**Battery straddle carrier for container terminals**

**Who and why**
- Ports that must stop burning diesel between quay and stack.
- Sold to order, a few machines per terminal; 40 a year in all.
- A driver works it from a cab today; it must carry what automatic running needs later.

**Work**
- Lifts 40 t by the top corner castings (ISO 1161): 20 and 40 ft boxes to ISO 668, up to 2,896 mm high.
- Carries one such box over another.
- Corrects the box by ±250 mm sideways and ±5° without moving the machine.
- Laden: travels at 25 km/h, stops from that speed within 12 m, hoists at 18 m/min.

**Yard**
- Outermost point turns within a 12 m radius.
- At most 12.5 m high and 5.8 m wide.
- Empty mass at most 65 t; the paving takes 18 t a wheel, standing.
- Outdoors in salt air, -20 to 40 °C, day and night.

**Energy**
- Four hours at a mean of 100 kW.
- Existing charging poles lower a four-pole contact, 650 V DC and 900 A, onto rails 1.4 m long. Rail tops lie 5.96 m above ground, 2.36 m left of the centre line.

**People**
- Ladders, platforms and rails to ISO 14122.
- Emergency stops at all corners, on the upper decks and in the cab.

**Delivery and cost**
- The main frame must come apart for shipping and be put up at the quay.
- Selling price about €1.1 million; works cost below €750,000.

**Maker**
- A heavy fabrication works with machining, forming, cutting, welding, painting and electrical assembly. Foundries, forges, moulders, gear cutters and hydraulic suppliers are within reach.

---

**1. Count the wheels from the paving.** I size for 65 + 40 = 105 t. Four wheels would carry 26 t each, over the paving's 18 t; six carry 17.5 t. Rigidly mounted, six wheels would share badly on uneven ground, so each has a rubber spring: 65 mm up to a buffer, 45 mm down.

**2. Turn about the middle wheels.** The axles stand 3,900 mm apart. If only the front pair steered to 45°, the turning centre would lie behind the middle axle, the front outer corner would sweep more than 12 m, and the fixed tyres would scrub. With all four corner wheels steering, the turning centre lies abreast of the middle pair and the furthest point, the charging hood, sweeps 10.6 m.

Each corner has its own 125/70 cylinder. A standing tyre needs about 0.7 × 172 kN × 0.17 m = 20 kN·m. At the worst end of travel the lever arm is 153 mm, and pulling at 180 bar gives 152 kN, so 23 kN·m. Valve losses of 20 bar leave 21, almost nothing for friction, so a larger cylinder is needed.

**3. Hold each wheel by a stem through the sill.** A fork round the tyre would have to be taken apart for every wheel change. Instead a box arm reaches over the tyre from inside to a 220 mm stem, which slides and, on the corner wheels, turns in two bronze bushes. The 900 mm deep sill puts the bushes 780 mm apart. A side slip at 0.5 × 172 kN, acting 2.21 m below the lower bush, bends the stem to 183 MPa and loads that bush to about 10 MPa.

Boring the sleeves in line after welding an 8.3 m sill works against the cost aim. I bore them beforehand and allow the stem 0.5 mm of play.

**4. Drive four wheels, brake six.** Rolling at 2 % takes 21 kN, or 143 kW at 25 km/h; four 90 kW motors cover it. Two more drives and inverters would only add cost. Motor speed of 1,600 rpm through 15:1 gives about 30 km/h.

Brakes of 32 kN·m on six wheels give 248 kN, 2.36 m/s² and 10.2 m from 25 km/h. Four braked wheels would need 15 m.

**5. Set the portal by the box.** Locks at 6,200 mm put the carried box's underside 408 mm above the lower box. The lifting beams' sheaves then stop 166 mm below the top frame at 8,500 mm. A frame that also served one-over-two customers would grow by a box height, to about 14 m, so I leave that out.

Legs are 380 × 600 boxes of 10 mm plate. Taken as free cantilevers with the whole laden mass braking at their tops, they reach about 130 MPa.

**6. One winch for four ropes.** Separate winches would have to be kept level electronically. One 56:1 gearbox turns both drums, so the ropes run together. About 10 t hangs with the payload: 491 kN on eight falls is 61 kN a fall and 61 kN·m at the drums. Two 700 N·m motors give 78 kN·m, and either 1,600 N·m brake alone holds 90 kN·m. Full side shift raises one side's ropes to 77 kN, so the 22 mm rope must break at no less than 385 kN for a factor of five.

The short top frame leaves the rear ropes straying 102 mm over 1,516 mm, or 3.9°; the limit is 4°.

**7. Shift at both ends, and get skew free.** A central slewing ring would still need a separate side shift. A carriage on each lifting beam moves ±300 mm; opposed, they turn the box by atan(600/5,720) = 6°. Dry pads, skew and a cross slope need 143 kN; each cylinder has 185 kN after valve losses. Four links with spherical eyes let the spreader find the box. Each carries 120 kN, which is 64 MPa beside the eye.

**8. Two booms side by side.** Each runs almost the full length of the spreader's body. At 40 ft, half the payload acts 3,512 mm beyond the front wear strips: 689 kN·m on a 300 × 500 box section is 167 MPa. The strips carry 13 MPa on average. Each twistlock hangs in a spherical bearing. A sprung landing pin blocks its crank until that corner has landed.

**9. Put the batteries on top.** Packs 900 mm high don't fit the sill's 868 mm inside; hung outside both sills they make 5.9 m. Eight packs of 52 kWh stand in two deck housings. The price is 3.8 t carried some 9 m up. At full lock 25 km/h means 8 m/s² sideways, which would tip the machine, so the controller must cap speed by steering angle and lift height, and steering angle by speed; the limits are to be calculated and tested. Housings and charging hood are stainless, for the salt air.

**10. Cables, hoses and control.** The travel and pump motors' cables run along the sills and up the legs to five of the seven liquid-cooled inverters; the other two feed the winch. Hoses hung in a free loop could swing into the legs or the box, so they follow a folding arm: its pivots part by 6,676 mm, of 7,000 available. Scanners, radar, a transponder reader and an antenna are fitted. Holding valves keep the cylinders in place if a hose bursts.

**Making**
- Frames: S355 plate, laser cut, or flame cut where it is thick, folded where useful, MAG welded, painted. This needs no patterns or dies, which suits forty a year.
- Stems, bushes, pins, twistlocks: turned; the twistlocks' flats are milled.
- Pin lugs: bored in line after welding.
- Drums: tube with bought grooved shells welded on.
- Pads: turned or sawn PA6, on peelable shims where play is set.
- Bought: hubs, tyres, motors, gearbox, hydraulics, batteries, inverters, glazing.

**Assembly and service**
1. Complete both sills with wheel units, steering and pumps.
2. Set the legs on two dowels and eight M24 bolts each.
3. Lower the spreader with its lifting beams between the legs.
4. Stand the top frame on its seats, shim it and bolt it.
5. Add charging contact, cab and folding arm; reeve and connect.
6. Hand holes reach motor plugs and brake unions. Shoe pads come out on bolted holders.

**Check**
- 40 t, both box lengths: static stresses are worked out for an evenly loaded box, 167 MPa in the boom; hoisting shock and weld fatigue aren't, and must be; uneven loads and the proof lift are to be tested.
- One over one: met, 408 mm clear, or about 380 mm once the springs have settled under the load.
- Correction: met for each alone, ±300 mm or 6°; both in full at once are out of reach, and the buyer must say whether they are needed. At 6° a raised box would pass the service platform by only about 10 mm, and a low one the travel motors by about 20 mm, less than its free swing, so the controller must hold it to 5°. With a low box, full shift or skew and full steering together would collide; the controller must allow only one.
- Travel speed: met, about 30 km/h. Hoist: met, 1,500 / 56 × π × 0.5 / 2 = 21 m/min.
- Stopping: 10.2 m calculated with the brakes full on at once; the 1.8 m left pass in 0.26 s, so their response must be worked out, then tested.
- Turning radius: met, 10.6 m; steering force laden and standing to be tested with the larger cylinder.
- Height and width: met, 11.25 m and 5.24 m, or about 5.6 m across the wheels at full lock.
- Mass: met by estimate, 50 to 57 t. To be weighed.
- Wheel load: about 16 t on average at the higher mass; full side shift moves box and spreader, about 49 t, and adds 49 × 0.3 / 4.3 / 3 = 1.1 t a wheel on one side, so the worst wheel is to be calculated, then weighed.
- Four hours: missed in service. 416 kWh lasts 4.2 h from full to empty when new, 3.7 h with a tenth held back. Each pack must still hold 400 / 0.9 / 8 = 56 kWh when aged, which costs money and perhaps mass.
- Charging interface: met, 1.4 m rails with tops 5.96 m up and 2.36 m left, on cables good for 985 A.
- Climate, and fitness for automatic running: to be tested.
- ISO 14122: to be inspected; rungs are 280 mm apart, but 295 mm at the caged ladder's joint, which must move to midway between two rungs so that all are evenly spaced; rails are 1.1 m high or more. The cage starts 2.0 m above its platform and must start at 2.2 m or more; the 3.5 m climb from the ground needs fall protection. The service platform, 4.1 m up, has no rail at its outer edge and no ladder leading to it: it needs guard-rails on its open sides and a way up from the ground, through a gate.
- Emergency stops: met, seven.
- Shipping: met for the main frame; the caged ladder, service platform, charging bracket and beacon shelf are welded on at the quay.
- Cost: not costed; the parts list must be priced against the €750,000.
- Also open: the top frame hides the far view rearward, so the driver relies on a camera there. The cameras drawn look straight down and could miss a person: the rear needs one facing back, and the two scanners at its corners must brake the machine; their reach at 25 km/h is to be tested.

To the buyer: the model that follows doesn't have these changes yet. All of them hold up its release, the larger battery packs too, since their mass bears on the shelves and the speed limits.

design.py (build123d, millimetres) builds the pieces and their assembly, and ends with product, the parts list, where each made piece names the folder of its shop programs. Its other words: bodies: what moves as one, the first standing still; joins: how the copies of a body hold; joints: a tree, each at 0 in the pose drawn; stops: copies that meet at the end of a range; loops: pins that close a linkage; couples: gears, screws, belts and cables; rolls: how it runs on the floor; springs: their two ends; cables: drawn only; order: each copy with the way it comes from, and how far; show: about six seconds of the product at work; along: threaded on before the wire is fixed; carries: the load of its use; yearly: how many are made in a year; spec: the ratings, loads, sizes and flows of such a product; drives: what moves each axis; tools: tool points with their payload; tolerances: datums, sizes and fits that matter, by piece. Part 1 of 6:

FILE: design.py
"""Six-wheeled battery straddle carrier, one over one, carrying a 40 ft high-cube container. X points to the cab end."""
import functools
import math
from typing import NamedTuple

from build123d import *


# ---------------------------------------------------------------- main sizes
BOX_L, BOX_W, BOX_H = 12192, 2438, 2896  # ISO 668 1AAA
LOCK_X, LOCK_X_20, LOCK_Y = 11985 / 2, 5853 / 2, 2259 / 2  # ISO 668 corner centres, 40 and 20 ft
BOX_Z = 1100
LOCK_Z = BOX_Z + BOX_H
LOCK_Z_LOW, LOCK_Z_HIGH = 500, 6200
SIDE_Y = 2150  # middle plane of sill, legs and wheels
WHEEL_X, TYRE_D, TYRE_W = 3900, 1550, 480
AXLE_Z = TYRE_D / 2
SILL_L, SILL_W, SILL_H, SILL_Z = 8300, 600, 900, 2150
SILL_TOP = SILL_Z + SILL_H
INNER_Y = SIDE_Y - SILL_W / 2
LEG_X, LEG_W, LEG_Z, LEG_TOP = 2860, 380, 3850, 9300
FRAME_Z, DECK_Z = 8500, 8850
STEER, BUMP, DROOP, SHIFT = 45, 65, 45, 300  # ranges of steering, suspension and side shift
TELESCOPE = LOCK_X - LOCK_X_20
PAYLOAD = 40000  # kg

X, Y, Z = Vector(1, 0, 0), Vector(0, 1, 0), Vector(0, 0, 1)
BOTH = (-1, 1)
END, SIDE = {1: "front", 0: "middle", -1: "rear"}, {-1: "right", 1: "left"}

S355, S235, INOX = "structural steel S355", "mild steel S235", "stainless steel 304"
CRMO, BRONZE, NYLON = "alloy steel 42CrMo4", "phosphor bronze", "PA6"
YELLOW, ORANGE, RED, BLUE = "#f5bd0c paint", "#ee9a0c paint", "#e2330f paint", "#8fb3c9 paint"
BLACK, GREY, PALE, WHITE, TEAL = "#23252a paint", "#85867f paint", "#c4c5c2 paint", "#eef0f2 paint", "#1d6a86 paint"


# ---------------------------------------------------------------- stock and features
class Section(NamedTuple):
    """Bar stock: box, rect, tube or round."""
    kind: str
    w: float
    h: float = 0
    wall: float = 0

    @property
    def corner(self):
        return 2 * self.wall


class Fold(NamedTuple):
    """Folded sheet: the middle line of its section, thickness, inner radius and length along the bends."""
    line: list
    t: float
    r: float
    length: float


class Run(NamedTuple):
    """Bent tube or flat bar: the corners of its middle line and the radius of that line."""
    line: list
    section: Section
    r: float


def rect(x0, y0, x1, y1, r=0):
    return [(x0, y0, r), (x1, y0, r), (x1, y1, r), (x0, y1, r)]


def centred(w, h, r=0, x=0, y=0):
    return rect(x - w / 2, y - h / 2, x + w / 2, y + h / 2, r)


def symmetric(half):
    """A whole outline from its +x half."""
    return [*half, *[(-p[0], *p[1:]) for p in reversed(half)]]


def grid(xs, ys):
    return [(x, y) for x in xs for y in ys]


def pair(v, about=0):
    return (about - v, about + v)


def polar(r, degrees):
    return (r * math.cos(math.radians(degrees)), r * math.sin(math.radians(degrees)))


def ring(pcd, n):
    return [polar(pcd / 2, (k + 0.5) * 360 / n) for k in range(n)]


def outline(points):
    """A sketch through corners (x, y) or (x, y, radius)."""
    with BuildSketch() as sketch:
        Polygon(*[p[:2] for p in points], align=None)
        for x, y, r in (p for p in points if len(p) > 2 and p[2]):
            fillet(sketch.vertices().sort_by_distance((x, y, 0))[0], r)
    return sketch.sketch


def stock(section):
    with BuildSketch() as sketch:
        if section.kind == "box":
            RectangleRounded(section.w, section.h, section.corner)
            RectangleRounded(section.w - 2 * section.wall, section.h - 2 * section.wall, section.corner - section.wall, mode=Mode.SUBTRACT)
        elif section.kind == "rect":
            Rectangle(section.w, section.h)
        else:
            Circle(section.w / 2)
            if section.wall:
                Circle(section.w / 2 - section.wall, mode=Mode.SUBTRACT)
    return sketch.sketch


def plate(t, corners, holes=None, windows=()):
    """A plate about the XY plane. holes: {diameter: centres}; windows: further outlines."""
    with BuildPart() as part:
        with BuildSketch():
            add(outline(corners))
            for window in windows:
                add(outline(window), mode=Mode.SUBTRACT)
            for d, centres in (holes or {}).items():
                with Locations(*centres):
                    Circle(d / 2, mode=Mode.SUBTRACT)
        extrude(amount=t / 2, both=True)
    return part.part


def bar(section, length, mitres=(0, 0), cross=None):
    """A length of stock along Z. mitres lean its ends along X; cross: {diameter: (x, z)} holes along Y."""
    with BuildPart() as part:
        spare = section.w * any(mitres)
        extrude(Plane.XY.offset(-spare) * stock(section), length + 2 * spare)
        if spare:
            for z, mitre, keep in zip((0, length), mitres, (Keep.TOP, Keep.BOTTOM)):
                split(bisect_by=Plane((0, 0, z), z_dir=(-math.tan(math.radians(mitre)), 0, 1)), keep=keep)
        for d, centres in (cross or {}).items():
            with BuildSketch(Plane.XZ):
                with Locations(*centres):
                    Circle(d / 2)
            extrude(amount=section.h, both=True, mode=Mode.SUBTRACT)
    return part.part


def turned(profile, holes=None):
    """A solid about Z from corners (diameter, z) or (diameter, z, radius). holes: {diameter: centres}, right through."""
    with BuildPart() as part:
        revolve(Plane.XZ * outline([(p[0] / 2, *p[1:]) for p in profile]), Axis.Z)
        for d, centres in (holes or {}).items():
            with BuildSketch():
                with Locations(*centres):
                    Circle(d / 2)
            extrude(amount=max(abs(p[1]) for p in profile), both=True, mode=Mode.SUBTRACT)
    return part.part


def folded(fold, holes=()):
    """Folded sheet, its bends along Z. holes: (flange, distance from the flange's first corner, z, diameter), and a slot's length."""
    points = [Vector(*p) for p in fold.line]
    ways = [(b - a).normalized() for a, b in zip(points, points[1:])]
    faces = {}
    for side in BOTH:
        faces[side] = []
        for p, a, b in zip(points, [ways[0], *ways], [*ways, ways[-1]]):
            q, turn = p + Z.cross(a + b) * (side * fold.t / 2 / (1 + a.dot(b))), a.cross(b).Z
            faces[side].append((q.X, q.Y, 0 if a is b else fold.r if turn * side > 0 else fold.r + fold.t))
    with BuildPart() as part:
        extrude(outline(faces[-1] + faces[1][::-1]), fold.length / 2, both=True)
        for flange, along, z, d, *slot in holes:
            with BuildSketch(Plane(points[flange] + ways[flange] * along + Z * z, x_dir=Z, z_dir=Z.cross(ways[flange]))):
                SlotOverall(*slot, d) if slot else Circle(d / 2)
            extrude(amount=fold.t, both=True, mode=Mode.SUBTRACT)
    return part.part


def rolled(r, t, degrees, width):
    """Sheet rolled about Z, from the X axis on."""
    with BuildPart() as part:
        revolve(Plane.XZ * outline(rect(r, -width / 2, r + t, width / 2)), Axis.Z, degrees)
    return part.part


def bent(run):
    """Stock bent in the XY plane."""
    start, heading = Vector(*run.line[0]), (Vector(*run.line[1]) - Vector(*run.line[0])).normalized()
    with BuildPart() as part:
        with BuildLine() as path:
            FilletPolyline(*run.line, radius=run.r)
        sweep(Plane(start, x_dir=Z.cross(heading), z_dir=heading) * stock(run.section), path.line)
    return part.part


class Case(NamedTuple):
    """A bought unit in a sealed case, on a base plate with a lug at each end of its length."""
    l: float
    w: float
    h: float
    lug: float = 10

    @property
    def holes(self):
        return grid(pair(self.l / 2 + 20), pair(self.w / 2 - 25) if self.w > 300 else [0])


def cased(case, ribs=0):
    with BuildPart() as part:
        add(Pos(0, 0, case.lug / 2) * plate(case.lug, centred(case.l + 80, case.w, 12), {12: case.holes}))
        extrude(Plane.XY.offset(case.lug) * outline(centred(case.l, case.w, 12)), case.h - case.lug)
        chamfer(part.edges().group_by(Axis.Z)[-1], 5)
        if ribs:
            with BuildSketch(Plane.XY.offset(case.h)):
                with GridLocations((case.l - 40) / ribs, 0, ribs, 1):
                    Rectangle((case.l - 40) / ribs / 2, case.w - 50)
            extrude(amount=-12, mode=Mode.SUBTRACT)
    return part.part


# ---------------------------------------------------------------- list of pieces
PIECES = {}


def listed(name, entry):
    PIECES[name] = entry
    return functools.cache


def made(name, material, finish, **more):
    return listed(name, {"folder": name.lower().replace(" ", "_"), "material": material, "finish": finish, **more})


def bought(name, what, material=None, finish=None, kg=None, **more):
    return listed(name, {"bought": what, **({"material": material, "finish": finish, "grams": kg * 1000} if kg else {}), **more})


def threads(d, pitch, centres, z0, z1, male=False):
    return [{"male": male, "d": d, "pitch": pitch, "from": [x, y, z0], "to": [x, y, z1]} for x, y in centres]


# ---------------------------------------------------------------- fasteners, pins and cylinders
CENTRE = [(0, 0)]
HEADS = {8: (13, 5.3), 10: (16, 6.4), 12: (18, 7.5), 16: (24, 10), 20: (30, 12.5), 24: (36, 15)}  # ISO 4017: across flats, height
CIRCLIPS = {20: (1.2, 19, 4, 2.6), 30: (1.5, 28.6, 5, 3.5), 50: (2, 47, 6.9, 5.1), 80: (2.5, 76.5, 8.6, 7.4)}  # DIN 471: thickness, groove, lug, width
PIN_PLAY, PIN_END, PIN_HEAD, END_PLAY = 0.1, 9, 8, 0.5


def hexagon(flats, height):
    with BuildPart() as part:
        with BuildSketch():
            RegularPolygon(flats / 2, 6, major_radius=False)
        extrude(amount=height)
    return part.part


def bolt(d, length):
    with BuildPart() as part:
        add(hexagon(*HEADS[d]))
        with BuildSketch():
            Circle(d / 2)
        extrude(amount=-length)
    return part.part


def nut(d, flats, height):
    with BuildPart() as part:
        add(hexagon(flats, height))
        Hole(d / 2)
    return part.part


def washer(bore, d, t):
    return [(bore, 0), (d, 0), (d, t), (bore, t)]


def circlip(d):
    t, groove, lug, width = CIRCLIPS[d]
    with BuildPart() as part:
        with BuildSketch():
            with Locations((0, 0.2 * width)):
                Circle(groove / 2 + 0.8 * width)
            Rectangle(2.6 * lug, groove / 2 + lug, align=(Align.CENTER, Align.MAX))
            Circle(groove / 2, mode=Mode.SUBTRACT)
            Rectangle(0.9 * lug, d, align=(Align.CENTER, Align.MAX), mode=Mode.SUBTRACT)
        extrude(amount=t)
    return part.part


def journal(d, z, grip):
    """The part of a pin's profile from a shoulder at z to its tip, with a DIN 471 groove."""
    t, groove = CIRCLIPS[d][:2]
    seat, end, d = z + grip + END_PLAY, z + grip + PIN_END, d - PIN_PLAY
    return [(d, z), (d, seat), (groove, seat), (groove, seat + t + 0.15), (d, seat + t + 0.15), (d, end - 1), (d - 2, end), (0, end)]


def pin(d, grip, land=12):
    """A headed pin; the land under its head is pressed into the first lug, so that it can't turn. Both lugs of every fork are bored in line after welding."""
    return [(0, -PIN_HEAD), (d + 10, -PIN_HEAD), (d + 12, 1 - PIN_HEAD), (d + 12, 0), (d + 0.08, 0), (d + 0.08, land - 1), *journal(d, land, grip - land)]


@bought("Nylon patch bolt M8x10", "ISO4017 M8x10")
def make_nylon_patch_bolt_m8x10():
    return bolt(8, 10)


@bought("Nylon patch bolt M8x16", "ISO4017 M8x16")
def make_nylon_patch_bolt_m8x16():
    return bolt(8, 16)


@bought("Nylon patch bolt M10x16", "ISO4017 M10x16")
def make_nylon_patch_bolt_m10x16():
    return bolt(10, 16)


@bought("Nylon patch bolt M10x20", "ISO4017 M10x20")
def make_nylon_patch_bolt_m10x20():
    return bolt(10, 20)


@bought("Nylon patch bolt M12x25", "ISO4017 M12x25")
def make_nylon_patch_bolt_m12x25():
    return bolt(12, 25)


@bought("Nylon patch bolt M16x35", "ISO4017 M16x35")
def make_nylon_patch_bolt_m16x35():
    return bolt(16, 35)


@bought("Nylon patch bolt M16x40", "ISO4017 M16x40")
def make_nylon_patch_bolt_m16x40():
    return bolt(16, 40)


@bought("Nylon patch bolt M16x60", "ISO4017 M16x60")
def make_nylon_patch_bolt_m16x60():
    return bolt(16, 60)


@bought("Nylon patch bolt M16x80", "ISO4017 M16x80")
def make_nylon_patch_bolt_m16x80():
    return bolt(16, 80)


@bought("Nylon patch bolt M16x130", "ISO4017 M16x130")
def make_nylon_patch_bolt_m16x130():
    return bolt(16, 130)


@bought("Nylon patch bolt M20x90", "ISO4017 M20x90")
def make_nylon_patch_bolt_m20x90():
    return bolt(20, 90)


@bought("Nylon patch bolt M24x50", "ISO4017 M24x50")
def make_nylon_patch_bolt_m24x50():
    return bolt(24, 50)


@bought("Nylon patch bolt M24x55", "ISO4017 M24x55")
def make_nylon_patch_bolt_m24x55():
    return bolt(24, 55)


@bought("Nylon patch bolt M24x100", "ISO4017 M24x100")
def make_nylon_patch_bolt_m24x100():
    return bolt(24, 100)


@bought("Circlip 20", "shaft circlip DIN 471 20 x 1.2", "spring steel", "blackened spring steel", 0.0013)
def make_circlip_20():
    return circlip(20)


@bought("Circlip 30", "shaft circlip DIN 471 30 x 1.5", "spring steel", "blackened spring steel", 0.0032)
def make_circlip_30():
    return circlip(30)


@bought("Circlip 50", "shaft circlip DIN 471 50 x 2", "spring steel", "blackened spring steel", 0.0098)
def make_circlip_50():
    return circlip(50)


@bought("Circlip 80", "shaft circlip DIN 471 80 x 2.5", "spring steel", "blackened spring steel", 0.028)
def make_circlip_80():
    return circlip(80)


@bought("Wheel nut", "ISO4032 M24")
def make_wheel_nut():
    return nut(24, 36, 21.5)


GROMMET_D, SILL_GROMMET_D, GUARD_GROMMET_D, GROMMET_WALL = 80, 160, 50, 8


def grommet(d, t):
    """For a hole of d in a plate of t; its inner lip and the rounding of its rim are left off"""
    bore, rim = pair(2 * GROMMET_WALL, d)
    return turned([(bore, -t), (d - 2, -t), (d + 0.08, 2 - t), (d + 0.08, 0), (rim, 0), (rim - 4, 5), (bore + 6, 5), (bore, 2)])


@bought("Cable grommet", "push-in cable grommet for an 80 mm hole", "rubber EPDM", "black rubber", 0.05)
def make_cable_grommet():
    return grommet(GROMMET_D, 10)


@bought("Sill grommet", "push-in cable grommet for a 160 mm hole", "rubber EPDM", "black rubber", 0.12)
def make_sill_grommet():
    return grommet(SILL_GROMMET_D, SILL_FLANGE)


@bought("Guard grommet", "push-in cable grommet for a 50 mm hole", "rubber EPDM", "black rubber", 0.03)
def make_guard_grommet():
    return grommet(GUARD_GROMMET_D, 10)


@bought("Earth lug", "tubular ring lug 35 mm2 for M8", "copper", "tin", 0.012)
def make_earth_lug():
    with BuildPart() as part:
        add(Pos(0, 0, 1) * plate(2, rect(-10, -9, 16, 9, 4), {8.4: CENTRE}))
        with Locations(Location((24, 0, 5.5), (0, 90, 0))):
            Cylinder(5, 22)
    return part.part


class Ram(NamedTuple):
    """A double-acting cylinder along X, its pins along Z. span: pin to pin; nose: rear pin to gland; back, out: travel left each way."""
    bore: float
    rod: float
    tube: float
    span: float
    nose: float
    back: float
    out: float
    pin: float
    eye_w: float
    ball: float = 0

    @property
    def piston(self):
        """Where the piston begins and ends."""
        front = self.nose - 0.6 * self.bore - self.out
        return front - 0.6 * self.bore, front

    @property
    def ports(self):
        return [(x, self.tube / 2 + 10) for x in (self.piston[0] - self.back, self.piston[1] + self.out)]


def ram_eye(ram, x, way):
    with BuildPart() as part:
        with Locations((x + way * ram.pin * 0.7, 0, 0)):
            Box(1.4 * ram.pin, ram.rod * 0.7, min(ram.eye_w, ram.rod * 0.6))
        with Locations((x, 0, 0)):
            Cylinder(0.95 * ram.pin, ram.eye_w)
            if ram.ball:
                Sphere(ram.ball / 2 + 0.1, mode=Mode.SUBTRACT)
            else:
                Hole(ram.pin / 2)
    return part.part


def ram_tube(ram, start):
    low, high, gland = ram.piston[0] - ram.back, ram.piston[1] + ram.out, ram.rod + 0.1
    return Rot(0, 90, 0) * turned([(0, start), (ram.tube, start), (ram.tube, ram.nose), (gland, ram.nose), (gland, high), (ram.bore, high), (ram.bore, low), (0, low)])


def ram_barrel(ram):
    with BuildPart() as part:
        add(ram_tube(ram, 1.3 * ram.pin))
        add(ram_eye(ram, 0, 1))
        with Locations(*[Location((x, y - 7, 0), (90, 0, 0)) for x, y in ram.ports]):
            Cylinder(ram.bore / 6, 14)
    return part.part


def ram_rod(ram):
    (low, high), neck = ram.piston, ram.span - 1.3 * ram.pin
    with BuildPart() as part:
        add(Rot(0, 90, 0) * turned([(0, low), (ram.bore - 0.2, low), (ram.bore - 0.2, high), (ram.rod, high), (ram.rod, neck), (0, neck)]))
        add(ram_eye(ram, ram.span, -1))
    return part.part


def ball(d, bore, width):
    with BuildPart() as part:
        Sphere(d / 2)
        Cylinder(d, width, mode=Mode.INTERSECT)
        Hole(bore / 2)
    return part.part


# ---------------------------------------------------------------- wheel units
# Round pieces of a wheel lie along its axle, measured outward from the middle of the tyre.
ARM_OUT, ARM_IN, ARM_OUT_T, ARM_IN_T = -262, -440, 25, 16
HEAD_Z, HEAD_TOP, HEAD_T, HEAD_W = 1630, 1850, 25, 460
ARM_OUTLINE = symmetric([(145, 425, 40), (350, 630, 40), (350, 920, 40), (HEAD_W / 2, HEAD_TOP - HEAD_T)])
ARM_BAND = Fold([(0.5, 445), (137, 445), (330, 638), (330, 918), (210, HEAD_TOP - HEAD_T - 0.7)], 10, 25, ARM_OUT - ARM_OUT_T - ARM_IN - ARM_IN_T)
ARM_Y = ARM_IN + ARM_IN_T + ARM_BAND.length / 2
ARM_ENTRY = 640  # cable hole along the band's top flange
BRAKE_PORT, BRAKE_PORTS = 277, (-57, -19, 19, 57)  # over the axle: cooling oil in, service brake, parking brake release, cooling oil out
HAND_HOLE, HAND_BOLTS, HAND_COVER_T = (240, 180, 60), grid(pair(140), pair(90)), 4
MOTOR_FLAT, MOTOR_SOCKET, MOTOR_UNIONS, MOTOR_HAND_HOLE = 235, -392, grid(pair(80), [-320]), 425  # on top of the travel motor, and the hand hole over them
SOCKET_D, SOCKET_H, UNION_H, PLUG_L = 40, 16, 8, 70
BAND_FOOT, BAND_HEAD = (Vector(-x, ARM_Y, z) for x, z in ARM_BAND.line[-2:])
BAND_UP = (BAND_HEAD - BAND_FOOT).normalized()
ENTRY = BAND_FOOT + BAND_UP * ARM_ENTRY
HEAD_BAND = Fold([(205, ARM_OUT), (205, 70), (105, 170), (0.5, 170)], 12, 36, HEAD_TOP - HEAD_Z - 2 * HEAD_T)
STEM, STEM_PLAY = Section("round", 220), 0.5  # 0.4 is left once the sleeve is welded in and its bushes are pressed
BUSH_D, BUSH_L, BUSH_FLANGE, SLEEVE_PROUD = 250, 160, 15, 20
LEVER_Z, LEVER_T, LEVER_R = SILL_TOP + SLEEVE_PROUD + BUSH_FLANGE + DROOP, 60, 250
LEVER_BOLTS, LEVER_DOWELS = ring(150, 4), [polar(75, a) for a in range(0, 360, 90)]
DOWEL_D, DOWEL_DEPTH = 30, 45
SPINDLE_BOLTS, WHEEL_STUDS, MOTOR_BOLTS = ring(530, 8), ring(425, 12), ring(564, 6)
SPINDLE_FACE, DISC, DISC_T, MOTOR_FLANGE = ARM_OUT + 30, 120, 15, 15
HUB_BEARINGS, HUB_RATIO = (-130, 100), 15
MOTOR_SPIGOT = 160  # centres the travel motor in its reducer's spindle
COLLAR_H, THRUST_H, SPRING_SEAT, SPRING_D, SEAT_D, BUFFER_H = 20, 48, 40, 420, 490, 25
THRUST_D, WASHER_H, SEAT_RECESS, SEAT_SCREWS = 300, 34, 10, ring(400, 4)  # the screws hold the seat while it is milled
SEAT_T, SEAT_BORE, RECESS_D = SPRING_SEAT + SEAT_RECESS, STEM.w + 2, THRUST_D + 0.3
STEM_FIT, STEM_FIT_L = STEM.w + 0.02, HEAD_TOP + COLLAR_H + WASHER_H - HEAD_Z  # k6 over the chrome, up to the top of the bearing's shaft washer
STEM_SHANK = [(STEM_FIT, STEM_FIT_L), (STEM.w - STEM_PLAY, STEM_FIT_L + 3), (STEM.w - STEM_PLAY, LEVER_Z - HEAD_Z)]
SEAL_BORE, SEAL_D, SEAL_H, SEAL_Z = 280, 320, 16, HEAD_TOP + 3  # DIN 3760
THRUST_HOUSING, THRUST_HOUSING_L, THRUST_NIPPLE = Section("tube", SEAL_D + 40, wall=20), HEAD_TOP + COLLAR_H + THRUST_H - SEAT_RECESS - SEAL_Z, 28
BEARING_COLLAR = [(STEM.w + 28, 0), (SEAL_BORE, 0), (SEAL_BORE, COLLAR_H - 4), (SEAL_BORE - 4, COLLAR_H), (STEM.w + 0.2, COLLAR_H), (STEM.w + 0.2, 14)]
SEAT_PIN, SEAT_PIN_AT, SEAT_SPACER = Section("round", 30), (-200, -200), Section("tube", THRUST_D, wall=20)
SPRING_Z = HEAD_TOP + COLLAR_H + THRUST_H + SPRING_SEAT
MUDGUARD_T, MUDGUARD_W, MUDGUARD_ARC, MUDGUARD_LEAN = 4, 500, 110, 10
MUDGUARD_R = HEAD_Z - AXLE_Z - MUDGUARD_T
BALL_D, BALL_W, STUD_D, STUD_COLLAR = 105, 55, 80, 18  # GE 80 spherical plain bearing
ANCHOR = (1870, 100)  # along and across the sill
STEER_Z = LEVER_Z + LEVER_T + STUD_COLLAR + BALL_W / 2
STEER_RAM = Ram(125, 70, 145, math.hypot(WHEEL_X - ANCHOR[0], LEVER_R + ANCHOR[1]), 1650, 195, 175, STUD_D, 47, BALL_D)


def on_axle(centres):
    return [(x, AXLE_Z + z) for x, z in centres]


def head_outline(inner):
    return symmetric([(HEAD_W / 2, inner), (HEAD_W / 2, 80, 60), (115, 195, 60)])


@made("Arm hub plate", S355, YELLOW)
def make_arm_hub_plate():
    """Its window leaves a spanner room round the brake's four unions."""
    return plate(ARM_OUT_T, ARM_OUTLINE, {201: on_axle(CENTRE), 24: on_axle(SPINDLE_BOLTS)}, [centred(160, 56, 27, y=AXLE_Z + BRAKE_PORT + 3)])


@made("Arm motor plate", S355, YELLOW)
def make_arm_motor_plate():
    """Through its hand hole the motor is plugged in, and the motor's and the brake's unions are made."""
    z = AXLE_Z + MOTOR_HAND_HOLE
    return plate(ARM_IN_T, ARM_OUTLINE, {524: on_axle(CENTRE), 16: on_axle(MOTOR_BOLTS), 8: shifted(HAND_BOLTS, 0, z)}, [centred(*HAND_HOLE, y=z)])


@made("Arm back plate", S355, YELLOW)
def make_arm_back_plate():
    return plate(ARM_IN_T, ARM_OUTLINE, {8: shifted(HAND_BOLTS, 0, AXLE_Z + BRAKE_PORT)}, [centred(*HAND_HOLE, y=AXLE_Z + BRAKE_PORT)])


@made("Hand hole cover", S235, YELLOW)
def make_hand_hole_cover():
    return plate(HAND_COVER_T, centred(320, 230, 25), {9: HAND_BOLTS})


@made("Arm band", S355, YELLOW)
def make_arm_band():
    return folded(ARM_BAND, [(3, ARM_ENTRY, 0, GROMMET_D)])


@made("Arm diaphragm", S355, YELLOW)
def make_arm_diaphragm():
    """Carries the thrust of the head's floor across the arm, into both bands."""
    middle = BAND_FOOT + BAND_UP * ((HEAD_Z + HEAD_T - BAND_FOOT.Z) / BAND_UP.Z)
    return plate(HEAD_T, centred(2 * abs(middle.X) - ARM_BAND.t / BAND_UP.Z, ARM_BAND.length))


@made("Arm head floor", S355, YELLOW)
def make_arm_head_floor():
    return plate(HEAD_T, head_outline(ARM_OUT), {STEM.w + 0.3: CENTRE})


@made("Arm head top", S355, YELLOW)
def make_arm_head_top():
    return plate(HEAD_T, head_outline(ARM_IN), {STEM.w + 0.3: CENTRE})


@made("Arm head band", S355, YELLOW)
def make_arm_head_band():
    return folded(HEAD_BAND)


@made("Stem", S355, "hard chrome")
def make_stem():
    with BuildPart() as part:
        add(turned([(0, 0), (STEM_FIT, 0), *STEM_SHANK, (0, LEVER_Z - HEAD_Z)]))
        with Locations((0, 0, LEVER_Z - HEAD_Z)):
            with Locations(*LEVER_BOLTS):
                Hole(12, 52)
            with Locations(*LEVER_DOWELS):
                add(turned([(0, 0), (0, -DOWEL_DEPTH - 11), (DOWEL_D, -DOWEL_DEPTH - 2), (DOWEL_D, 0)]), mode=Mode.SUBTRACT)
    return part.part


@made("Mudguard", S235, ORANGE)
def make_mudguard():
    return rolled(MUDGUARD_R, MUDGUARD_T, MUDGUARD_ARC, MUDGUARD_W)


@made("Bearing collar", S355, "zinc steel")
def make_bearing_collar():
    """A turned shoulder for the thrust bearing, and the track of its seal; its chamfer clears the stem's weld."""
    return turned(BEARING_COLLAR)


STEM_BEARING = "spherical roller thrust bearing 29244, 220 x 300 x 48, self-aligning, open"


@bought("Stem thrust bearing", STEM_BEARING, "bearing steel 100Cr6", "ground steel", 6)
def make_stem_thrust_bearing():
    return turned([(STEM.w, 0), (292, 0), (292, 14), (240, WASHER_H), (STEM.w, WASHER_H)])


@bought("Stem bearing top ring", STEM_BEARING, "bearing steel 100Cr6", "ground steel", 4)
def make_stem_bearing_top_ring():
    return turned([(253, 29.05), (292, 14.05), (THRUST_D, 14.05), (THRUST_D, THRUST_H), (253, THRUST_H)])


@made("Thrust bearing housing", S355, BLACK)
def make_thrust_bearing_housing():
    """Welded under the spring seat; with the seal it keeps the bearing in grease, which its nipple renews."""
    return tapped_wall(bar(THRUST_HOUSING, THRUST_HOUSING_L), 8, [THRUST_NIPPLE])


@bought("Thrust bearing seal", "rotary shaft seal DIN 3760 AS 280 x 320 x 16, with dust lip", "rubber NBR", "black rubber", 0.4)
def make_thrust_bearing_seal():
    return turned([(SEAL_BORE, 0), (SEAL_D + 0.08, 0), (SEAL_D + 0.08, SEAL_H - 2), (SEAL_D - 2, SEAL_H), (SEAL_D - 10, SEAL_H), (SEAL_D - 10, 5), (SEAL_BORE + 10, 5), (SEAL_BORE + 10, 12), (SEAL_BORE, 12)])


@bought("Suspension spring", "progressive high-damping rubber ring spring 420 x 310, free length 240, 320 kN at 113 mm", "rubber NR", "black rubber", 42)
def make_suspension_spring():
    """Still 3 short of free at full droop; 80 kN as drawn, 140 kN at 24 up with the rated load, 320 kN at the buffer. Full braking adds 65 kN."""
    return turned(washer(310, SPRING_D, SILL_Z - SPRING_Z))


@bought("Bump buffer", "rubber buffer ring 440 x 490 x 25, 80 Shore A", "rubber NR", "black rubber", 1.1)
def make_bump_buffer():
    return turned(washer(SPRING_D + 20, SEAT_D, BUFFER_H))


@made("Spring seat", S355, BLACK)
def make_spring_seat():
    """Rises with the wheel but doesn't steer, so that spring and buffer both load the thrust bearing, whose housing washer centres it by the recess."""
    r = SEAT_D / 2
    with BuildPart() as part:
        add(plate(SEAT_T, [(-r, -r, 40), (r, -r, r - 10), (r, r, r - 10), (-r, r, r - 10)], {SEAT_BORE: CENTRE, SEAT_PIN.w + 0.25: [SEAT_PIN_AT], 5.5: SEAT_SCREWS}))
        with BuildSketch(Plane.XY.offset(SEAT_T / 2)):
            Circle(RECESS_D / 2)
        extrude(amount=-SEAT_RECESS, mode=Mode.SUBTRACT)
    return part.part


@made("Seat guide pin", INOX, "stainless steel")
def make_seat_guide_pin():
    """Slides in the sill's bottom flange, and keeps the spring seat from turning."""
    return bar(SEAT_PIN, SILL_Z - SPRING_Z + SEAT_T + DROOP + 33)


@made("Seat spacer", S355, YELLOW)
def make_seat_spacer():
    """Takes the thrust bearing's place on a wheel that doesn't steer."""
    return bar(SEAT_SPACER, COLLAR_H + THRUST_H)


DRIVE_HUB = "planetary hub reducer 15:1, 30 kN m, two taper roller bearings 32040, face seal, wet disc service and spring parking brake 32000 N m"
IDLER_HUB = "idler hub unit 18 t, two taper roller bearings 32040, face seal, wet disc service and spring parking brake 32000 N m"
CONE = [(200, 0), (288, 0), (264, 70), (200, 70)]
CUP = [(283.5, 14), (310, 14), (310, 70), (264.3, 70)]
WET_BRAKE = [(240, SPINDLE_FACE), (440, SPINDLE_FACE), (440, -172), (420, -162), (240, -162)]
FACE_SEAL = [(320, -162), (366, -162), (366, -150.2), (320, -150.2)]


def spindle():
    inner, outer = HUB_BEARINGS
    return turned([(90, ARM_OUT), (MOTOR_SPIGOT, ARM_OUT), (MOTOR_SPIGOT, ARM_OUT - 15), (200, ARM_OUT - 15), (200, ARM_OUT), (590, ARM_OUT), (590, SPINDLE_FACE), (240, SPINDLE_FACE), (240, inner),
                   (200, inner), (200, outer), (240, outer), (240, outer + 25), (90, outer + 25)], {26: SPINDLE_BOLTS})


def hub(cap, planets):
    with BuildPart() as part:
        add(turned([(310, -150), (370, -150), (370, DISC - 30), (470, DISC - 30), (470, DISC), (370, DISC), *cap,
                    (0, 230), (310, 230), (310, 30), (280, 30), (280, -60), (310, -60)]))
        with BuildSketch(Plane.XY.offset(DISC)):
            with Locations(*WHEEL_STUDS):
                Circle(12)
        extrude(amount=48)
        if planets:
            with BuildSketch(Plane.XY.offset(230)):
                with PolarLocations(97, planets):
                    Circle(61)  # teeth
            extrude(amount=-80)
    return part.part


@bought("Reducer spindle", DRIVE_HUB, "steel", YELLOW, 110)
def make_reducer_spindle():
    return spindle()


@bought("Reducer hub", DRIVE_HUB, "ductile iron", YELLOW, 150, threads=threads(24, 3, WHEEL_STUDS, DISC, DISC + 48, male=True))
def make_reducer_hub():
    return hub([(370, 230), (350, 245), (270, 245), (250, 270), (50, 270), (50, 250), (0, 250)], 3)


@bought("Reducer sun shaft", DRIVE_HUB, "steel", "ground steel", 14)
def make_reducer_sun_shaft():
    with BuildPart() as part:
        add(turned([(0, -260), (70, -260), (70, 229), (0, 229)]))
        add(Pos(0, 0, -260) * hexagon(45, 60), mode=Mode.SUBTRACT)  # spline
    return part.part


@bought("Reducer bearing cone", DRIVE_HUB, "bearing steel 100Cr6", "ground steel", 13)
def make_reducer_bearing_cone():
    return turned(CONE)


@bought("Reducer bearing cup", DRIVE_HUB, "bearing steel 100Cr6", "ground steel", 6)
def make_reducer_bearing_cup():
    return turned(CUP)


@bought("Reducer brake", DRIVE_HUB, "steel", BLACK, 45)
def make_reducer_brake():
    return turned(WET_BRAKE)


@bought("Reducer face seal", DRIVE_HUB, "cast iron", "blackened steel", 2)
def make_reducer_face_seal():
    return turned(FACE_SEAL)


@bought("Idler spindle", IDLER_HUB, "steel", YELLOW, 110)
def make_idler_spindle():
    return spindle()


@bought("Idler hub", IDLER_HUB, "ductile iron", YELLOW, 125, threads=threads(24, 3, WHEEL_STUDS, DISC, DISC + 48, male=True))
def make_idler_hub():
    return hub([(370, 280, 40), (0, 280)], 0)


@bought("Idler bearing cone", IDLER_HUB, "bearing steel 100Cr6", "ground steel", 13)
def make_idler_bearing_cone():
    return turned(CONE)


@bought("Idler bearing cup", IDLER_HUB, "bearing steel 100Cr6", "ground steel", 6)
def make_idler_bearing_cup():
    return turned(CUP)


@bought("Idler brake", IDLER_HUB, "steel", BLACK, 45)
def make_idler_brake():
    return turned(WET_BRAKE)


@bought("Idler face seal", IDLER_HUB, "cast iron", "blackened steel", 2)
def make_idler_face_seal():
    return turned(FACE_SEAL)


TRAVEL_MOTOR = "liquid-cooled AC torque motor 650 V 90 kW, 800 N m rated, 1800 N m peak, 1600 rpm, with resolver, spigot, crowned spline, and sunk socket and oil couplings"


@bought("Travel motor stator", TRAVEL_MOTOR, "steel", BLACK, 115,
        threads=[{"male": True, "d": SOCKET_D, "pitch": 1.5, "from": [0, MOTOR_FLAT, MOTOR_SOCKET], "to": [0, MOTOR_FLAT + SOCKET_H, MOTOR_SOCKET]}])
def make_travel_motor_stator():
    """Socket and oil couplings stand on a flat, inside the barrel's circle, and so pass the motor plate with it."""
    back, spigot = ARM_IN - MOTOR_FLANGE, MOTOR_SPIGOT - 0.05
    with BuildPart() as part:
        add(turned([(0, back), (604, back), (604, ARM_IN), (520, ARM_IN), (520, -290), (spigot, -290), (spigot, ARM_OUT - 3), (spigot - 2, ARM_OUT - 2), (70.1, ARM_OUT - 2),
                    (70.1, -302), (423, -302), (423, -430), (70.1, -430), (70.1, -446), (0, -446)], {20: MOTOR_BOLTS}))
        extrude(Plane.XY.offset(ARM_IN + ARM_IN_T) * outline(rect(-150, MOTOR_FLAT, 150, 270)), ARM_BAND.length, mode=Mode.SUBTRACT)
        for centres, d, height in (([(0, MOTOR_SOCKET)], SOCKET_D, SOCKET_H), (MOTOR_UNIONS, 20, UNION_H)):
            with BuildSketch(Plane.XZ.offset(-MOTOR_FLAT)):
                with Locations(*centres):
                    Circle(d / 2)
            extrude(amount=-height)
    return part.part


@bought("Motor plug", "keyed, screened motor plug 1000 V 350 A peak with resolver contacts and coupling nut, IP67", "aluminium", ORANGE, 0.4, threads=threads(SOCKET_D, 1.5, CENTRE, 0, SOCKET_H + 3))
def make_motor_plug():
    return turned([(SOCKET_D, 0), (56, 0), (56, 30), (48, 34), (48, PLUG_L), (0, PLUG_L), (0, SOCKET_H + 3), (SOCKET_D, SOCKET_H + 3)])  # its contacts are left out


@bought("Travel motor rotor", TRAVEL_MOTOR, "steel", "bright steel", 65)
def make_travel_motor_rotor():
    with BuildPart() as part:
        add(turned([(0, -445.8), (70, -445.8), (70, -380), (340, -380), (340, -428), (420, -428), (420, -304), (340, -304), (340, -350),
                    (90, -350), (90, -302.2), (70, -302.2), (70, -260), (0, -260)]))
        add(Pos(0, 0, -260) * hexagon(45.03, 55))  # spline
    return part.part


WHEEL = "wheel: radial tyre 480/95 R25 at 10 bar on a five-piece rim 13.00-25"


@bought("Rim", WHEEL, "steel", RED, 125)
def make_rim():
    flange = [(635, 170), (780, 170), (790, 200), (700, 200), (611, 175)]
    return turned([(371, DISC), (611, DISC), *[(d, -z) for d, z in reversed(flange)], *flange, (611, DISC + DISC_T), (371, DISC + DISC_T)], {26: WHEEL_STUDS})


@bought("Tyre", WHEEL, "rubber NR", "black rubber", 270)
def make_tyre():
    grooves = [p for z in (140, 50) for p in ((TYRE_D, z + 10), (TYRE_D - 50, z + 7), (TYRE_D - 50, z - 7), (TYRE_D, z - 10))]
    half = [(635, 170), (790, 170), (810, 200), (940, TYRE_W / 2, 80), (1400, TYRE_W / 2, 100), (TYRE_D - 30, 218), (TYRE_D, 198), *grooves]
    air = [(635, 130), (820, 130), (940, 205), (1380, 195)]
    return turned([*half, *[(p[0], -p[1], *p[2:]) for p in reversed(half)], *[(d, -z) for d, z in air], *reversed(air)])


@made("Steering lever", S355, YELLOW)
def make_steering_lever():
    corners = symmetric([(85, -LEVER_R - 85, 70), (160, 0, 150), (110, 150, 90)])
    return plate(LEVER_T, corners, {26: LEVER_BOLTS, DOWEL_D: LEVER_DOWELS, STUD_D: [(0, -LEVER_R)]})


@bought("Lever dowel", "hardened pull dowel ISO 8735 30 m6 x 100", "steel", "ground steel", 0.48)
def make_lever_dowel():
    return turned([(0, 0), (DOWEL_D - 2, 0), (DOWEL_D + 0.02, 4), (DOWEL_D + 0.02, 97), (DOWEL_D - 2, 100), (17.5, 100), (17.5, 60), (0, 60)])  # its M20 pulling thread


LEVER_STUD = [(0, -LEVER_T + 10), (STUD_D - 2.2, -LEVER_T + 10), (STUD_D - 0.2, -LEVER_T + 11), (STUD_D - 0.2, 0), (96, 0), (96, STUD_COLLAR), *journal(STUD_D, STUD_COLLAR, BALL_W)]
ANCHOR_H = STEER_Z - BALL_W / 2 - SILL_TOP
ANCHOR_D, ANCHOR_DEPTH, TRACK_D, TRACK_PAD_T = 160, 316, 69.6, 25
TRACK_BOLTS = grid((-120, -75, 75, 120), [-LEVER_R])
HOOD_BAR, HOOD_TOE, HOOD_HOLE = Section("rect", 6, 70), 155, 25
HOOD_BOLTS = grid(pair(HOOD_TOE + HOOD_HOLE), [-LEVER_R])
TRACK_HOOD = Run(symmetric([(HOOD_TOE, HOOD_BAR.w / 2), (235, HOOD_BAR.w / 2), (235, 320), (165, 390)]), HOOD_BAR, 20)
STEERING_ANCHOR = [(0, -ANCHOR_DEPTH), (ANCHOR_D, -ANCHOR_DEPTH), (ANCHOR_D, ANCHOR_H - 70), (96, ANCHOR_H - STUD_COLLAR), (96, ANCHOR_H), *journal(STUD_D, ANCHOR_H, BALL_W)]
TRACK_POST = [(0, 0), (TRACK_D, 0), (TRACK_D, 225), (TRACK_D - 10, 235), (0, 235)]


@made("Lever stud", S355, YELLOW)
def make_lever_stud():
    return turned(LEVER_STUD)


@made("Steering anchor", S355, YELLOW)
def make_steering_anchor():
    return turned(STEERING_ANCHOR)


@made("Track post", S355, "hard chrome")
def make_track_post():
    """The middle wheel's lever rides up and down on it, and so keeps that wheel straight."""
    return turned(TRACK_POST)


@bought("Track bush", "self-lubricating filament-wound bush 70 x 80 x 60", "phenolic laminate", "black plastic", 0.14)
def make_track_bush():
    return turned([(72, 0), (STUD_D - 2, 0), (STUD_D + 0.08, 2), (STUD_D + 0.08, LEVER_T), (70, LEVER_T), (70, 1)])


@made("Track post hood", S235, YELLOW)
def make_track_post_hood():
    """Keeps feet off the post, on which the lever rides."""
    with BuildPart() as part:
        add(bent(TRACK_HOOD))
        with BuildSketch(Plane.XZ):
            with Locations(*[(x, 0) for x, _ in HOOD_BOLTS]):
                Circle(5.5)
        extrude(amount=-HOOD_BAR.w, mode=Mode.SUBTRACT)
    return part.part


@made("Track post pad", S355, YELLOW)
def make_track_post_pad():
    """Bolted down when the wheel has been aligned."""
    return plate(TRACK_PAD_T, rect(-150, -SILL_W / 2 - 20, 150, -185, 15), {TRACK_D + 0.3: [(0, -LEVER_R)], 18: TRACK_BOLTS})


STEERING_CYLINDER = "hydraulic cylinder 125/70 x 370, spherical eyes GE 80, stroke encoder, a pilot-operated holding valve flanged on each port, 180 bar"
HOLDING_VALVE = (70, 50, 70)  # they shut the oil in when a hose bursts, so that the wheel keeps its direction


@bought("Steering cylinder barrel", STEERING_CYLINDER, "steel", YELLOW, 70)
def make_steering_cylinder_barrel():
    with BuildPart() as part:
        add(ram_barrel(STEER_RAM))
        with Locations(*[(x, y - 1, 0) for x, y in STEER_RAM.ports]):
            Box(*HOLDING_VALVE, align=(Align.CENTER, Align.MIN, Align.CENTER))
        (rear, y), (front, _) = STEER_RAM.ports
        with BuildSketch(Plane.YZ.offset(rear)):  # steel pilot pipes from each valve to the other
            with Locations(*grid([y + 10], pair(22))):
                Circle(5)
        extrude(amount=front - rear)
    return part.part


@bought("Steering cylinder rod", STEERING_CYLINDER, "steel, hard chromed", "chrome", 30)
def make_steering_cylinder_rod():
    return ram_rod(STEER_RAM)


@bought("Steering cylinder ball", STEERING_CYLINDER, "bearing steel", "chrome", 1.2)
def make_steering_cylinder_ball():
    return ball(STEER_RAM.ball, STEER_RAM.pin, BALL_W)


# ---------------------------------------------------------------- sills, end guards and what stands on them
SILL_WEB, SILL_FLANGE, SILL_END = 10, 16, 25
SILL_INSIDE = SILL_W - 2 * SILL_WEB
SILL_CLEAR = SILL_L - 2 * SILL_END
SLEEVE, CUP_TUBE = Section("tube", 298, wall=30), Section("tube", SEAT_D, wall=12)
SLEEVE_L = SILL_H + 2 * SLEEVE_PROUD
SLEEVES = grid((-WHEEL_X, 0, WHEEL_X), [0])
FOOT_BASE, FOOT_NECK, FOOT_T, FOOT_CAP, FLARE_H = 1240, 520, 12, 25, 220
FOOT_H = LEG_Z - FOOT_CAP - SILL_TOP
FOOT_SLOPE = Vector((FOOT_NECK - FOOT_BASE) / 2, 0, FOOT_H)
FOOT_BOLTS, FOOT_DOWELS, FOOT_DOWEL_D = grid(pair(224), (-245, -85, 85, 245)), grid(pair(224), [0]), 20  # outside the leg's faces, between its flared sides
DIAPHRAGMS = [s * x for s in BOTH for x in (1550, *pair(FOOT_BASE / 2 - 20, LEG_X))]
SLEEVE_DIAPHRAGM = 200  # each side of the middle sleeve, over its spring; in the right sill the tank's bulkhead is one of the two
GUARD_END, GUARD_Z, GUARD_T, GUARD_FLANGE, GUARD_FRONT = 5150, 2030, 10, 20, 10
GUARD_X, GUARD_NOSE = SILL_L / 2 + GUARD_FLANGE, GUARD_END - GUARD_FRONT
POST_X, POST_BACK, POST_Z = 4950, 4750, 760
GUARD_ROWS = (2310, 2790)
GUARD_BOLTS = grid(pair(220), GUARD_ROWS)
GUARD_POST = Fold(symmetric([(SILL_W / 2 - GUARD_T - 3, POST_X + 70), (SILL_W / 2 - GUARD_T - 3, POST_X), (190, POST_BACK)]), 6, 15, GUARD_Z - POST_Z)
PUMP_X, COOLER_X, VALVE_X, IO_BOX_AT, STOP_Z = -500, -1420, 1140, (2880, 130), 1500
PUMP_BOLTS, COOLER_BOLTS = grid(pair(200), pair(200)), grid(pair(270), pair(150))
VALVE, IO_BOX, STOP_BOX, SCANNER, RADAR = Case(300, 200, 200), Case(740, 280, 560), Case(90, 80, 60), Case(130, 130, 110), Case(90, 160, 360)
LATTICE_X, LATTICE_W, LATTICE_Z, LATTICE_Y, LATTICE_T = -1110, 500, 530, 200, 10
RADAR_X, CHOCK_X = 4850, 4600
LAMP, LAMP_Z = Case(360, 140, 90), 2350
SILL_HAND_HOLES = grid(pair(1900), [2480])
POST_SHELF, SCANNER_Z, STOP_X = 150, 900, 5040  # scanner and stop button stand back behind windows in the post
SCANNER_X = GUARD_NOSE - POST_SHELF / 2
LEG_WAY, STEER_WAY, VALVE_WAY, PUMP_WAY, WHEEL_WAY = 2020, (2750, 170), 780, -1030, (520, -170)  # holes for cables and hoses
SILL_INLETS = grid(pair(STEER_WAY[0]), STEER_WAY[1:]) + grid((VALVE_WAY, PUMP_WAY), [0]) + [(PUMP_WAY, 180)]
# The oil tank is the bay of the right sill under the pump: 340 l, filled to 280, of which the cylinders and accumulators draw 53
TANK_ENDS, TANK_T, TANK_PIPES, TANK_HAND_HOLE = (-935, -175), 10, grid((100, -180), [0]), (-555, 2300)
TANK_DUCT, TANK_DUCTS = Section("box", 120, 200, 5), grid(pair(190), [-30])
TANK_DUCT_L = TANK_ENDS[1] - TANK_ENDS[0] + 3 * TANK_T
OIL_COOLER, OIL_COOLER_X = Case(340, 200, 300), 470  # under the sill platform
SILL_OUTLETS = grid((*pair(WHEEL_X - WHEEL_WAY[0]), WHEEL_WAY[0]), WHEEL_WAY[1:]) + [(LATTICE_X, 0)]


def shifted(centres, x, y=0):
    return [(x + a, y + b) for a, b in centres]


def leg_slot(x, grow=0):
    return centred(100 + 2 * grow, 226 + 2 * grow, 28 + grow, x, -165)


@made("Sill bottom flange", S355, YELLOW)
def make_sill_bottom_flange():
    holes = {SLEEVE.w + 0.3: SLEEVES, SILL_GROMMET_D: [*SILL_OUTLETS, IO_BOX_AT], 10: shifted(IO_BOX.holes, *IO_BOX_AT),
             SEAT_PIN.w + 1: grid(pair(WHEEL_X + SEAT_PIN_AT[0]), SEAT_PIN_AT[1:])}
    return plate(SILL_FLANGE, centred(SILL_CLEAR, SILL_INSIDE), holes)


@made("Sill top flange", S355, YELLOW)
def make_sill_top_flange():
    holes = {SLEEVE.w + 0.3: SLEEVES, ANCHOR_D + 0.3: grid(pair(ANCHOR[0]), ANCHOR[1:]), SILL_GROMMET_D: SILL_INLETS,
             16: shifted(PUMP_BOLTS, PUMP_X) + shifted(COOLER_BOLTS, COOLER_X) + TRACK_BOLTS,
             10: shifted(VALVE.holes, VALVE_X) + [(OIL_COOLER_X, y) for y, _ in OIL_COOLER.holes] + HOOD_BOLTS, 90: shifted(TANK_PIPES, PUMP_X)}
    return plate(SILL_FLANGE, centred(SILL_CLEAR, SILL_INSIDE), holes, [leg_slot(x) for x in pair(LEG_WAY)])


@bought("Slot grommet", "push-in edge guard for a 100 x 226 slot", "rubber EPDM", "black rubber", 0.15)
def make_slot_grommet():
    with BuildPart() as part:
        for z, t, grow in ((2.5, 5, GROMMET_WALL), (-SILL_FLANGE / 2, SILL_FLANGE, 0.04)):
            add(Pos(0, 0, z) * plate(t, leg_slot(0, grow), windows=[leg_slot(0, -GROMMET_WALL)]))
    return part.part


@made("Anchor deck", S355, YELLOW)
def make_anchor_deck():
    """Holds the steering anchor's foot inside the sill."""
    half = SILL_INSIDE / 2
    return plate(SILL_FLANGE, [(-150, -half), (60, -half), (60, -90), (150, 10), (150, half), (-150, half)], {ANCHOR_D + 0.3: [(0, ANCHOR[1])]})


@made("Sill inner web", S355, YELLOW)
def make_sill_inner_web():
    """Key and grease gun reach each bush through it, and a hand the hoses."""
    reach = grid([x for x, _ in SLEEVES], pair((SLEEVE_L - GREASE_Z - KEEPER_Z) / 2, SILL_Z + SILL_H / 2))
    hands = [*SILL_HAND_HOLES, TANK_HAND_HOLE]
    return plate(SILL_WEB, rect(-SILL_CLEAR / 2, SILL_Z, SILL_CLEAR / 2, SILL_TOP), {70: reach, 8: [p for at in hands for p in shifted(HAND_BOLTS, *at)]},
                 [centred(*HAND_HOLE, *at) for at in hands])


@made("Sill web", S355, YELLOW)
def make_sill_web():
    return plate(SILL_WEB, rect(-SILL_CLEAR / 2, SILL_Z, SILL_CLEAR / 2, SILL_TOP))


@made("Sill diaphragm", S355, YELLOW)
def make_sill_diaphragm():
    return plate(10, centred(SILL_INSIDE, SILL_H - 2 * SILL_FLANGE, 30), windows=[centred(460, 560, 100)])


@made("Tank bulkhead", S355, YELLOW)
def make_tank_bulkhead():
    """Welded oil-tight all round."""
    return plate(TANK_T, centred(SILL_INSIDE, SILL_H - 2 * SILL_FLANGE), windows=[centred(TANK_DUCT.w + 0.3, TANK_DUCT.h + 0.3, TANK_DUCT.corner, *at) for at in TANK_DUCTS])


@made("Tank duct", S355, YELLOW)
def make_tank_duct():
    """Takes cables and hoses dry through the tank."""
    return bar(TANK_DUCT, TANK_DUCT_L)


TANK_COVER_T = 8

@bought("Tank cover", "oil tank cleaning cover with moulded-in NBR seal and drain valve", "steel", YELLOW, 4.8)
def make_tank_cover():
    with BuildPart() as part:
        add(Pos(0, 0, TANK_COVER_T / 2) * plate(TANK_COVER_T, centred(320, 230, 25), {9: HAND_BOLTS}))
        add(Pos(0, -65, 0) * hexagon(36, 50))
    return part.part


@bought("Oil cooler", "air-blast oil cooler 0.2 kW/K with fan 24 V 200 W, thermostat and bypass valve", "aluminium", BLACK, 14)
def make_oil_cooler():
    with BuildPart() as part:
        add(cased(OIL_COOLER))
        for side in BOTH:
            with BuildSketch(Plane.XZ.offset(side * OIL_COOLER.w / 2)):
                with Locations((0, OIL_COOLER.h / 2)):
                    with GridLocations(0, 40, 1, 6):
                        Rectangle(OIL_COOLER.l - 60, 28)
            extrude(amount=15, both=True, mode=Mode.SUBTRACT)
    return part.part


@made("Sill end plate", S355, YELLOW)
def make_sill_end_plate():
    return plate(SILL_END, rect(-SILL_W / 2, SILL_Z, SILL_W / 2, SILL_TOP), {24: GUARD_BOLTS}, [centred(500, 260, 60, y=SILL_Z + SILL_H / 2)])


SLEEVE_BORE = SLEEVE.w - 2 * SLEEVE.wall
SLEEVE_SEAT = [(SLEEVE_BORE, BUSH_L + 5), (BUSH_D, BUSH_L + 5), (BUSH_D, 2), (BUSH_D + 4, 0), (SLEEVE.w, 0)]
WHEEL_SLEEVE = [*SLEEVE_SEAT, *[(d, SLEEVE_L - z) for d, z in reversed(SLEEVE_SEAT)]]
GREASE_Z, KEEPER_Z, KEEPER_L = 85, 115, 30  # each bush has a groove that a nipple feeds, and one for the set screw that keeps it in
SLEEVE_TAPS = (GREASE_Z, KEEPER_Z, SLEEVE_L - KEEPER_Z, SLEEVE_L - GREASE_Z)
BUSH_FIT, BUSH_GROOVE, GREASE_WAY, WIPER_D, WIPER_H = BUSH_D + 0.09, SLEEVE.w - 2 * KEEPER_L, 5, 240, 10
STEM_BUSH = [(WIPER_D, -BUSH_FLANGE), (280, -BUSH_FLANGE), (280, 0), (BUSH_FIT, 0),
             *[p for z in (GREASE_Z, KEEPER_Z) for p in ((BUSH_FIT, z - 4.5), (BUSH_GROOVE, z - 4.5), (BUSH_GROOVE, z + 4.5), (BUSH_FIT, z + 4.5))],
             (BUSH_FIT, BUSH_L - 3), (BUSH_D - 2, BUSH_L), (STEM.w + 4, BUSH_L), (STEM.w, BUSH_L - 2),
             (STEM.w, GREASE_Z + 4), (STEM.w + 4, GREASE_Z + 4), (STEM.w + 4, GREASE_Z - 4), (STEM.w, GREASE_Z - 4),
             (STEM.w, WIPER_H - BUSH_FLANGE), (WIPER_D, WIPER_H - BUSH_FLANGE)]


def tapped_wall(tube, d, heights):
    """The tube with holes through its wall on the +X side."""
    with BuildPart() as part:
        add(tube)
        with BuildSketch(Plane.YZ):
            with Locations(*grid([0], heights)):
                Circle(d / 2)
        extrude(amount=tube.bounding_box().size.X, mode=Mode.SUBTRACT)
    return part.part


@made("Wheel sleeve", S355, YELLOW)
def make_wheel_sleeve():
    return tapped_wall(turned(WHEEL_SLEEVE), 8, SLEEVE_TAPS)


@bought("Nylon patch set screw", "ISO4026 M8x30")
def make_nylon_patch_set_screw():
    with BuildPart() as part:
        add(turned([(0, -KEEPER_L), (8, -KEEPER_L), (8, 0), (0, 0)]))
        add(hexagon(4, -5), mode=Mode.SUBTRACT)
    return part.part


@bought("Grease nipple", "grease nipple DIN 71412 A M8", "steel", "zinc steel", 0.004, threads=threads(8, 1.25, CENTRE, 0, -8, male=True))
def make_grease_nipple():
    with BuildPart() as part:
        add(turned([(0, -8), (8, -8), (8, 0), (4.5, 6), (6.5, 8), (4, 10.5), (0, 10.5)]))
        add(hexagon(9, 3))
    return part.part


@made("Stem bush", BRONZE, "bronze")
def make_stem_bush():
    return tapped_wall(turned(STEM_BUSH), GREASE_WAY, [GREASE_Z])


@bought("Stem wiper", "metal-cased wiper ring 220 x 240 x 10", "rubber NBR", "black rubber", 0.15)
def make_stem_wiper():
    lip = STEM.w - STEM_PLAY
    return turned([(lip + 6, 0), (WIPER_D - 1, 0), (WIPER_D + 0.08, 1), (WIPER_D + 0.08, WIPER_H - 1), (lip, WIPER_H - 1), (lip, WIPER_H - 3)])


@made("Spring cup", S355, YELLOW)
def make_spring_cup():
    """Shields the spring; its rim meets the bump buffer."""
    return bar(CUP_TUBE, SILL_Z - SPRING_Z - BUFFER_H - BUMP)


@made("Foot cheek", S355, YELLOW)
def make_foot_cheek():
    return plate(FOOT_T, symmetric([(FOOT_BASE / 2, 0), (FOOT_NECK / 2, FOOT_H)]), {60: [(0, 150), (0, 300)]})


@made("Foot slope", S355, YELLOW)
def make_foot_slope():
    """The steering cylinder and the cables pass through its window."""
    return plate(FOOT_T, rect(FOOT_T - SILL_W / 2, 2.8, SILL_W / 2 - FOOT_T, FOOT_SLOPE.length - 2.8), windows=[rect(-90, 50, 255, 640, 70)])


@made("Foot cap", S355, YELLOW)
def make_foot_cap():
    return plate(FOOT_CAP, centred(FOOT_NECK, SILL_W), {24: FOOT_BOLTS, FOOT_DOWEL_D: FOOT_DOWELS}, [centred(160, 400, 60)])


@bought("Foot dowel", "hardened dowel ISO 8734 20 m6 x 50", "steel", "ground steel", 0.12)
def make_foot_dowel():
    """Two of them bring the leg's guide in line with the sill's."""
    return turned([(0, 0), (FOOT_DOWEL_D - 2, 0), (FOOT_DOWEL_D + 0.02, 3), (FOOT_DOWEL_D + 0.02, 47), (FOOT_DOWEL_D - 2, 50), (0, 50)])


@made("Guard flange", S355, YELLOW)
def make_guard_flange():
    return plate(GUARD_FLANGE, rect(-SILL_W / 2, GUARD_Z, SILL_W / 2, SILL_TOP), {26: GUARD_BOLTS}, [centred(500, 260, 60, y=SILL_Z + SILL_H / 2)])


@made("Guard side", S355, YELLOW)
def make_guard_side():
    corners = [(GUARD_X, GUARD_Z), (POST_X, GUARD_Z), (POST_X, POST_Z), (GUARD_NOSE, POST_Z), (GUARD_NOSE, SILL_TOP), (GUARD_X, SILL_TOP)]
    return plate(GUARD_T, corners, windows=[centred(210, 130, 60, GUARD_X + 120, z) for z in GUARD_ROWS])


@made("Guard front", S355, YELLOW)
def make_guard_front():
    return plate(GUARD_FRONT, rect(-SILL_W / 2, POST_Z, SILL_W / 2, SILL_TOP), windows=[centred(520, 230, 20, y=SCANNER_Z + 120), centred(260, 200, 30, y=STOP_Z), centred(480, 180, 30, y=LAMP_Z)])


@made("Guard deck", S355, YELLOW)
def make_guard_deck():
    return plate(GUARD_T, rect(GUARD_X, GUARD_T - SILL_W / 2, GUARD_NOSE, SILL_W / 2 - GUARD_T), {10: shifted(RADAR.holes, RADAR_X), GUARD_GROMMET_D: [(RADAR_X, 0)]})


@made("Guard post", S355, YELLOW)
def make_guard_post():
    return folded(GUARD_POST)


@made("Post shelf", S355, YELLOW)
def make_post_shelf():
    half, edge = SILL_W / 2 - GUARD_T, POST_SHELF / 2
    return plate(GUARD_T, symmetric([(half - 45, -edge), (half, 45 - edge), (half, edge)]), {10: SCANNER.holes + STOP_BOX.holes + LAMP.holes, GUARD_GROMMET_D: CENTRE})


CHOCK = Fold([(-330, 1.75), (0, 190), (330, 1.75)], 4, 20, 300)


@made("Chock holder", S235, YELLOW)
def make_chock_holder():
    return folded(CHOCK)


STOP_STATION = "emergency stop station, 40 mm head, 2 NC, IP67"


@bought("Emergency stop box", STOP_STATION, "aluminium", YELLOW, 0.5)
def make_emergency_stop_box():
    return cased(STOP_BOX)


@bought("Emergency stop button", STOP_STATION, "pa6", "red plastic", 0.03)
def make_emergency_stop_button():
    return turned([(0, STOP_BOX.h), (30, STOP_BOX.h), (30, STOP_BOX.h + 18), (40, STOP_BOX.h + 18), (40, STOP_BOX.h + 36, 6), (0, STOP_BOX.h + 36)])


@bought("Laser scanner", "outdoor 2D laser scanner 24 V 20 W, CAN, IP67", "aluminium", BLACK, 3.7)
def make_laser_scanner():
    with BuildPart() as part:
        add(cased(SCANNER))
        add(turned([(0, SCANNER.h), (85, SCANNER.h), (110, SCANNER.h + 55), (110, SCANNER.h + 70), (0, SCANNER.h + 70)]))
    return part.part


@bought("Driving lamp", "LED head, tail, brake and direction lamp 24 V 60 W, IP67", "PC", "white plastic", 2.5)
def make_driving_lamp():
    return cased(LAMP, 3)


@bought("Radar sensor", "obstacle radar sensor 24 V 8 W, CAN, IP67", "aluminium", WHITE, 3)
def make_radar_sensor():
    return cased(RADAR)


@bought("Sill junction box", "stainless junction box with branch fuses, CANopen I/O and valve driver modules 24 V, IP66", INOX, PALE, 38)
def make_sill_junction_box():
    return cased(IO_BOX)


@bought("Steering valve block", "manifold with two proportional steering valves, a service brake valve and a parking brake release valve that dumps without current, 24 V, 180 bar", "steel", BLACK, 45)
def make_steering_valve_block():
    return cased(VALVE, 3)
